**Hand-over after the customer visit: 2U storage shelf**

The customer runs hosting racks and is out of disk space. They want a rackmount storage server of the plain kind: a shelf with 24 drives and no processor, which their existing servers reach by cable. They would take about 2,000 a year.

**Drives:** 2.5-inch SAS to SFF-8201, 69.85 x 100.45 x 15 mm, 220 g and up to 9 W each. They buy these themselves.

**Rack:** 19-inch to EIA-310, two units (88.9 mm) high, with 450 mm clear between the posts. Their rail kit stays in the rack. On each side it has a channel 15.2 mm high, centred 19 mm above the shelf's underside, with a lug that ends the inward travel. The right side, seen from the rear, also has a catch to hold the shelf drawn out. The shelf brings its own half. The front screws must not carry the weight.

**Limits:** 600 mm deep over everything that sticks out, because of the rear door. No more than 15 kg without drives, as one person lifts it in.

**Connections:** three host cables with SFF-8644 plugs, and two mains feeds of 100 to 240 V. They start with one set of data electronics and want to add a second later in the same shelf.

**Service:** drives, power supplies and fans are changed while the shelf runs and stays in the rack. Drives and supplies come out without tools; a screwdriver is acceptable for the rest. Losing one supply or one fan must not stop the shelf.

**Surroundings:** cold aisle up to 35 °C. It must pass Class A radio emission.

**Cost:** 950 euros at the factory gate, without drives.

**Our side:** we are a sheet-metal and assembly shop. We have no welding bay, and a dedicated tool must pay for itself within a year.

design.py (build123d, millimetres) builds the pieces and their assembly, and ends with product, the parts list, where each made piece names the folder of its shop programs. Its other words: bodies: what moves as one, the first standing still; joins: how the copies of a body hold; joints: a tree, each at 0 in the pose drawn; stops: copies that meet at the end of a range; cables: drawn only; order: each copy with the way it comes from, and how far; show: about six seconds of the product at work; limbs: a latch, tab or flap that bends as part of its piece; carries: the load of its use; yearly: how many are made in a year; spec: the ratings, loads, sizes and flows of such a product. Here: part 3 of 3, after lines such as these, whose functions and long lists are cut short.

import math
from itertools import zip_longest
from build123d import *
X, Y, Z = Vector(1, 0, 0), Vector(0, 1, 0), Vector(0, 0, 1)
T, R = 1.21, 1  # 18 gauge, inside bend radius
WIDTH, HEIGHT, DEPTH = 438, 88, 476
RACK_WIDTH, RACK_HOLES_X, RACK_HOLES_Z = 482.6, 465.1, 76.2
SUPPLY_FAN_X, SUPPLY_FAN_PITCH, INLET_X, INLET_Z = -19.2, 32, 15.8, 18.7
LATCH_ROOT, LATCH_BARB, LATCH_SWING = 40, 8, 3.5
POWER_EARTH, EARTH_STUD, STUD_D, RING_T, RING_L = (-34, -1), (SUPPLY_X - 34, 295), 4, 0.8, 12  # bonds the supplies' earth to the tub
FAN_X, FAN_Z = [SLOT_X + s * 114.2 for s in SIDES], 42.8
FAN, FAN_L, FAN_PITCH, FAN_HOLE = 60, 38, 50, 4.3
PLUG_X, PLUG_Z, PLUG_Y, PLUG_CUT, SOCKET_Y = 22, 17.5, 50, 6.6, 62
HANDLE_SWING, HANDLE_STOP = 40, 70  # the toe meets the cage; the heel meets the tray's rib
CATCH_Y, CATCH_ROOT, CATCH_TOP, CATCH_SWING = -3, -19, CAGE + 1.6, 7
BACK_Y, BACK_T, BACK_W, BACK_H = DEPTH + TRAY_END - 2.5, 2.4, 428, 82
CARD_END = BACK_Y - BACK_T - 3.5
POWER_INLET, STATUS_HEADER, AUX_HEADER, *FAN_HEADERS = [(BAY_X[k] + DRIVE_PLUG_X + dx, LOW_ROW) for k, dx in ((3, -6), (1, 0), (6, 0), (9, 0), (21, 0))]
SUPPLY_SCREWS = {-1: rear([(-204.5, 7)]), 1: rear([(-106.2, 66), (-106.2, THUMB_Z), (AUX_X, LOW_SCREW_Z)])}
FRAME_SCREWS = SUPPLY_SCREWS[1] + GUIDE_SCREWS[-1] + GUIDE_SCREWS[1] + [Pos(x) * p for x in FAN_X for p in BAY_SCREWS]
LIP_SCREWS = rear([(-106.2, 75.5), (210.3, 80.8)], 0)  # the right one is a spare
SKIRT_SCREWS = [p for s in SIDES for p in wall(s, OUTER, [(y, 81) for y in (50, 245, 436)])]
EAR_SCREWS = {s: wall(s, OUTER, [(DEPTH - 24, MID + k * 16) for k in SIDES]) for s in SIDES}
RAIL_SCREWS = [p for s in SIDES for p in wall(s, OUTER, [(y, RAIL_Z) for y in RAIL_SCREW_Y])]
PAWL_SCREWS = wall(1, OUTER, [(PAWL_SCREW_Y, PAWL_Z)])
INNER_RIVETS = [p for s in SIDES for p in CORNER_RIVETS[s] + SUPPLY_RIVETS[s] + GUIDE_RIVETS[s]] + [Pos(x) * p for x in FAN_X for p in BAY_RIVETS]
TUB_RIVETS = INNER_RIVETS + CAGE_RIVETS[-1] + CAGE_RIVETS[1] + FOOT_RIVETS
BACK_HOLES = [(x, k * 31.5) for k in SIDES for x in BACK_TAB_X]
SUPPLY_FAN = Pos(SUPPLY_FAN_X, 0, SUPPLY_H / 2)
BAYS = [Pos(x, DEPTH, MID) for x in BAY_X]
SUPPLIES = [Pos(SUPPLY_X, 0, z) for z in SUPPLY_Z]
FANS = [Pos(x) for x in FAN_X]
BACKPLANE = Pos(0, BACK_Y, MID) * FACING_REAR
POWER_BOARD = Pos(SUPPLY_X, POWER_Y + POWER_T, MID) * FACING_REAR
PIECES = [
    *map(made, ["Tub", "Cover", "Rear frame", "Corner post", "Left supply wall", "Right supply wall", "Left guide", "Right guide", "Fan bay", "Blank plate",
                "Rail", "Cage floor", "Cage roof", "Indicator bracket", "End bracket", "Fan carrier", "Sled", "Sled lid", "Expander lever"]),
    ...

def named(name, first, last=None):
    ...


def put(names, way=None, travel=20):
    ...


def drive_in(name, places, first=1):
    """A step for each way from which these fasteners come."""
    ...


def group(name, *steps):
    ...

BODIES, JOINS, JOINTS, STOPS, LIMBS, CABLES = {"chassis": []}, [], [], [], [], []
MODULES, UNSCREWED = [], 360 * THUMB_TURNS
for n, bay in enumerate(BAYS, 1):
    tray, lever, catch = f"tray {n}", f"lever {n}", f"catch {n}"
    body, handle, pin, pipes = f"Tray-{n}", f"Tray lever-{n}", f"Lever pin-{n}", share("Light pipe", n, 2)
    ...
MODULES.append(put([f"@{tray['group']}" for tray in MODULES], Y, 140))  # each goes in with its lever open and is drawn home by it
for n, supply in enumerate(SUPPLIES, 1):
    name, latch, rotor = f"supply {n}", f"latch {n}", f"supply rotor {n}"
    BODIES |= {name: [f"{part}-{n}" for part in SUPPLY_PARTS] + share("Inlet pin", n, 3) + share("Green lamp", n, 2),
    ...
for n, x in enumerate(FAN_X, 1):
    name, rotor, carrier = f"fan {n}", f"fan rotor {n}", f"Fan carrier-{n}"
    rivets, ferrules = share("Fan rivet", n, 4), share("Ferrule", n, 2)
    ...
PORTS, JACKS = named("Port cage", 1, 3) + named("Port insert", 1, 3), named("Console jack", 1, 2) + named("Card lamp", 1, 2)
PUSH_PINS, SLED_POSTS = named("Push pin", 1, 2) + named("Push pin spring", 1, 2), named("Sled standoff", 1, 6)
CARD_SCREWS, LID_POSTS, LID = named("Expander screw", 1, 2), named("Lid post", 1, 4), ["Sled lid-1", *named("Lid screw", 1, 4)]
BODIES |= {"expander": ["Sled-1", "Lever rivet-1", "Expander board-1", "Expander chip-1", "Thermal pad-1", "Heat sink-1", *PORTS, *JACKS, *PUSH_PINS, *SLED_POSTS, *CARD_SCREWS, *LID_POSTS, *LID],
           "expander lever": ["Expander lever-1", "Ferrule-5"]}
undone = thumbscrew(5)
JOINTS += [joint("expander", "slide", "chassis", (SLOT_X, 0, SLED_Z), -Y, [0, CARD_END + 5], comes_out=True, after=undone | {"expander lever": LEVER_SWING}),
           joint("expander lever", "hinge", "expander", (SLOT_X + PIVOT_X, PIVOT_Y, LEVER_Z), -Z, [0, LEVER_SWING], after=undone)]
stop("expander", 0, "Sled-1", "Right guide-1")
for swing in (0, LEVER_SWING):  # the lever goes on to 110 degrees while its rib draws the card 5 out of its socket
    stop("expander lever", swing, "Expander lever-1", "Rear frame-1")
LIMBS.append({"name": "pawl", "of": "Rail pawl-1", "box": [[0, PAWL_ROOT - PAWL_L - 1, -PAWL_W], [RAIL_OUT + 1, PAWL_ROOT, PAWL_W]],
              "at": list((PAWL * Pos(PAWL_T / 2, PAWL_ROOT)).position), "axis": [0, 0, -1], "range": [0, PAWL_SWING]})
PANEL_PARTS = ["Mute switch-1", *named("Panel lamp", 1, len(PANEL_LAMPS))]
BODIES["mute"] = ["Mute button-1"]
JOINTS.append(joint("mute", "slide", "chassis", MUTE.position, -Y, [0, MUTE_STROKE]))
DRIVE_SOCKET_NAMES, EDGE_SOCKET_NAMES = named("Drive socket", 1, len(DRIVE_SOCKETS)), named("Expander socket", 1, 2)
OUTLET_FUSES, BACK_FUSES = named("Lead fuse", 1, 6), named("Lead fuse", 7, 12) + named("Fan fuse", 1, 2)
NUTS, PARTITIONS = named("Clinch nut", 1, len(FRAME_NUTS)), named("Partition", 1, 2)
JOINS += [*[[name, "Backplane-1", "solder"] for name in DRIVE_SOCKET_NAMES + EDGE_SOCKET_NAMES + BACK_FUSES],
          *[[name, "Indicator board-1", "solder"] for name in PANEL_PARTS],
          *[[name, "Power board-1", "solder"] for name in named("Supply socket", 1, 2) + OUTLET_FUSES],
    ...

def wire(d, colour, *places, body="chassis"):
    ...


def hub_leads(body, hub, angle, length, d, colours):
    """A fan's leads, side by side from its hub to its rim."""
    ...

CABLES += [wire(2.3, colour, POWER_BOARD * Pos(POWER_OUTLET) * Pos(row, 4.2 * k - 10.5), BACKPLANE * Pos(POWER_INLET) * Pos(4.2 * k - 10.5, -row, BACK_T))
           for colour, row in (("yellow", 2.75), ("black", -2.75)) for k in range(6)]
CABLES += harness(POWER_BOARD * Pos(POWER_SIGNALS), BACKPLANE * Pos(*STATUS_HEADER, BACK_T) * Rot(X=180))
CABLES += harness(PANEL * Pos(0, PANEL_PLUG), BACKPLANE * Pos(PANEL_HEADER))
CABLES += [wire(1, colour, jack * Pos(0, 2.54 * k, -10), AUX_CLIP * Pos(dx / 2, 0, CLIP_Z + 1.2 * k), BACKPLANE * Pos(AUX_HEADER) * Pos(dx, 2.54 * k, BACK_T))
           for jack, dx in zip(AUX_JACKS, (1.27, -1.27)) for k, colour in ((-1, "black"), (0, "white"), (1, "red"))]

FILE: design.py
CABLES.append(wire(2.3, "green yellow", POWER_BOARD * Pos(POWER_EARTH), Pos(*EARTH_STUD, T) * Pos(0, 2 - RING_L, 2)))
for n, supply in enumerate(SUPPLIES, 1):
    CABLES += hub_leads(f"supply {n}", supply * SUPPLY_FAN * Pos(9.4, 2, -3.4), -35, 8, 0.9, ("yellow", "blue", "black", "red"))
    CABLES.append(wire(2.3, "green yellow", supply * Pos(INLET_X - 2, 17, INLET_Z), supply * Pos(INLET_X - 2, 45, 0.8), body=f"supply {n}"))  # earths the case

for n, (fan, header) in enumerate(zip(FANS, FAN_HEADERS), 1):
    CABLES += hub_leads(f"fan {n}", fan * Pos(-12.6, 1.5, FAN_Z - 9.2), 247, 14, 1.2, ("yellow", "black", "red", "blue"))
    for k, colour in enumerate(("black", "red", "yellow", "blue")):
        pin = fan * Pos(PLUG_X + k % 2 * 3 - 1.5, 0, PLUG_Z + k // 2 * 3 - 1.5)
        CABLES += [wire(1.2, colour, pin * Pos(-6, FAN_L, -1.5), pin * Pos(Y=PLUG_Y - 6), body=f"fan {n}"),
                   wire(1.2, colour, pin * Pos(Y=SOCKET_Y + T + 6), BACKPLANE * Pos(header) * Pos(0, 2.54 * k - 3.81, BACK_T))]

ORDER = [
    put("Tub-1"), put("Earth stud-1", -Z),
    group("supply cage", put("Right supply wall-1"), put(named("Aux jack", 1, 2), Y), put(named("Aux jack nut", 1, 2), -Y), put("Supply shelf-1", -X), put("Left supply wall-1", -X),
          group("power board", put("Power board-1"), put(named("Supply socket", 1, 2), -Y), put(OUTLET_FUSES, Y)), put("@power board", Y), put(named("Power board screw", 1, 4), Y, 12)),
    put("@supply cage", Z, 90), put("Earth ring terminal-1", Z), put("Earth nut-1", Z), put("Cable clip-1", Z),
    put(["Left guide-1", "Right guide-1"], Z, 90),
    *[step for n in (1, 2) for step in (group(f"fan bay {n}", put(f"Fan bay-{n}"), put(f"Fan socket-{n}", -Y)), put(f"@fan bay {n}", Z, 90))],
    group("frame", put("Rear frame-1"), put(NUTS, Y)), put("@frame", -Y, 30), put("Corner post-1", -Y, 30),
    *drive_in("Frame screw", FRAME_SCREWS + SUPPLY_SCREWS[-1]),
    *drive_in("Rivet", INNER_RIVETS),
    group("drive cage", put("Cage floor-1"), put(PARTITIONS, Z), put("Cage roof-1", Z), put("Cage gasket-1", -Z), put("Cage gasket-2", Z),
          group("backplane", put("Backplane-1"), put(DRIVE_SOCKET_NAMES, Y), put(EDGE_SOCKET_NAMES + BACK_FUSES, -Y)), put("@backplane", -Y),
          put(named("Backplane screw", 1, len(BACK_HOLES)), -Y, 12)),
    put("@drive cage", Z, 90),
    *drive_in("Rivet", TUB_RIVETS[len(INNER_RIVETS):], len(INNER_RIVETS) + 1),
    group("indicator", put("Indicator bracket-1"), put(named("Indicator standoff", 1, 2), Y),
          group("indicator board", put("Indicator board-1"), put([*PANEL_PARTS, "Mute button-1"], Y)), {"put": ["@indicator board"], "path": [[0, -6, 0], [20, 0, 0]]}, put(named("Indicator screw", 1, 2), -Y, 12)),
    put("@indicator", Y, 40), put("End bracket-1", Y, 40),
    put("Rack ear-1", -X), put("Rack ear-2", X), *drive_in("Ear screw", EAR_SCREWS[-1] + EAR_SCREWS[1]),
    put("Rail-1", -X), put("Rail-2", X), put("Rail pawl-1", X), *drive_in("Rail screw", RAIL_SCREWS + PAWL_SCREWS),
    put("Cover-1", Z), *drive_in("Cover screw", LIP_SCREWS[:1] + SKIRT_SCREWS),
    put("Blank plate-1", -Y), put("Blank screw-1", -Y),
    group("expander", put("Sled-1"), put(SLED_POSTS, -Z),
          group("expander lever", put("Expander lever-1"), put(["Ferrule-5", "Thumbscrew-5"], -Y)), put("@expander lever", Z), put("Lever rivet-1", Z),
          group("expander board", put("Expander board-1"), put([*PORTS, *JACKS, "Expander chip-1"], Z), put("Thermal pad-1", Z), put("Heat sink-1", Z), put(PUSH_PINS, Z)),
          {"put": ["@expander board"], "path": [[0, 15, 0], [0, 0, 30]]}, put(CARD_SCREWS + LID_POSTS, Z),
          {"put": LID[:1], "path": [[0, 12, 0], [0, 0, 20]]}, put(LID[1:], Z, 12)),
    put("@expander", -Y, CARD_END + 10),  # with its lever open, and drawn home by it
    *MODULES,
]

SPIN = {f"{kind} rotor {n}": 2160 for kind in ("fan", "supply") for n in (1, 2)}

product = {
    "name": "2U 24-bay SAS drive enclosure",
    "yearly": 2000,
    "pieces": {name: entry for piece in PIECES for name, entry in piece.items()},
    "bodies": BODIES,
    "joins": JOINS,
    "joints": JOINTS,
    "stops": STOPS,
    "limbs": LIMBS,
    "cables": CABLES,
    "order": ORDER,
    "carries": [{"on": named("Tray", 1, len(BAYS)), "newtons": 55}],  # 24 drives
    "spec": {"size": [RACK_WIDTH, 525, HEIGHT], "grams": 12300, "mates": [["Rack ear-1", "rack 19"]], "volts": 230, "watts": 340},  # the rack holes span both ears
    "show": [{"light": True, "seconds": 0.3},
             {"move": {**SPIN, "flap 1": 50, "flap 2": 50}, "seconds": 1.5, "steady": True},
             {"move": {"latch 2": LATCH_SWING, "catch 1": CATCH_SWING}, "seconds": 0.6},
             {"move": {"supply 2": 30, "lever 1": HANDLE_SWING}, "seconds": 0.8},
             {"move": {"supply 2": 130, "tray 1": 110}, "seconds": 1.2},
             {"move": {"supply 2": 0, "tray 1": 0}, "seconds": 1.2},
             {"move": {"lever 1": 0}, "seconds": 0.6},
             {"move": {"latch 2": 0, "catch 1": 0}, "seconds": 0.4}],
}
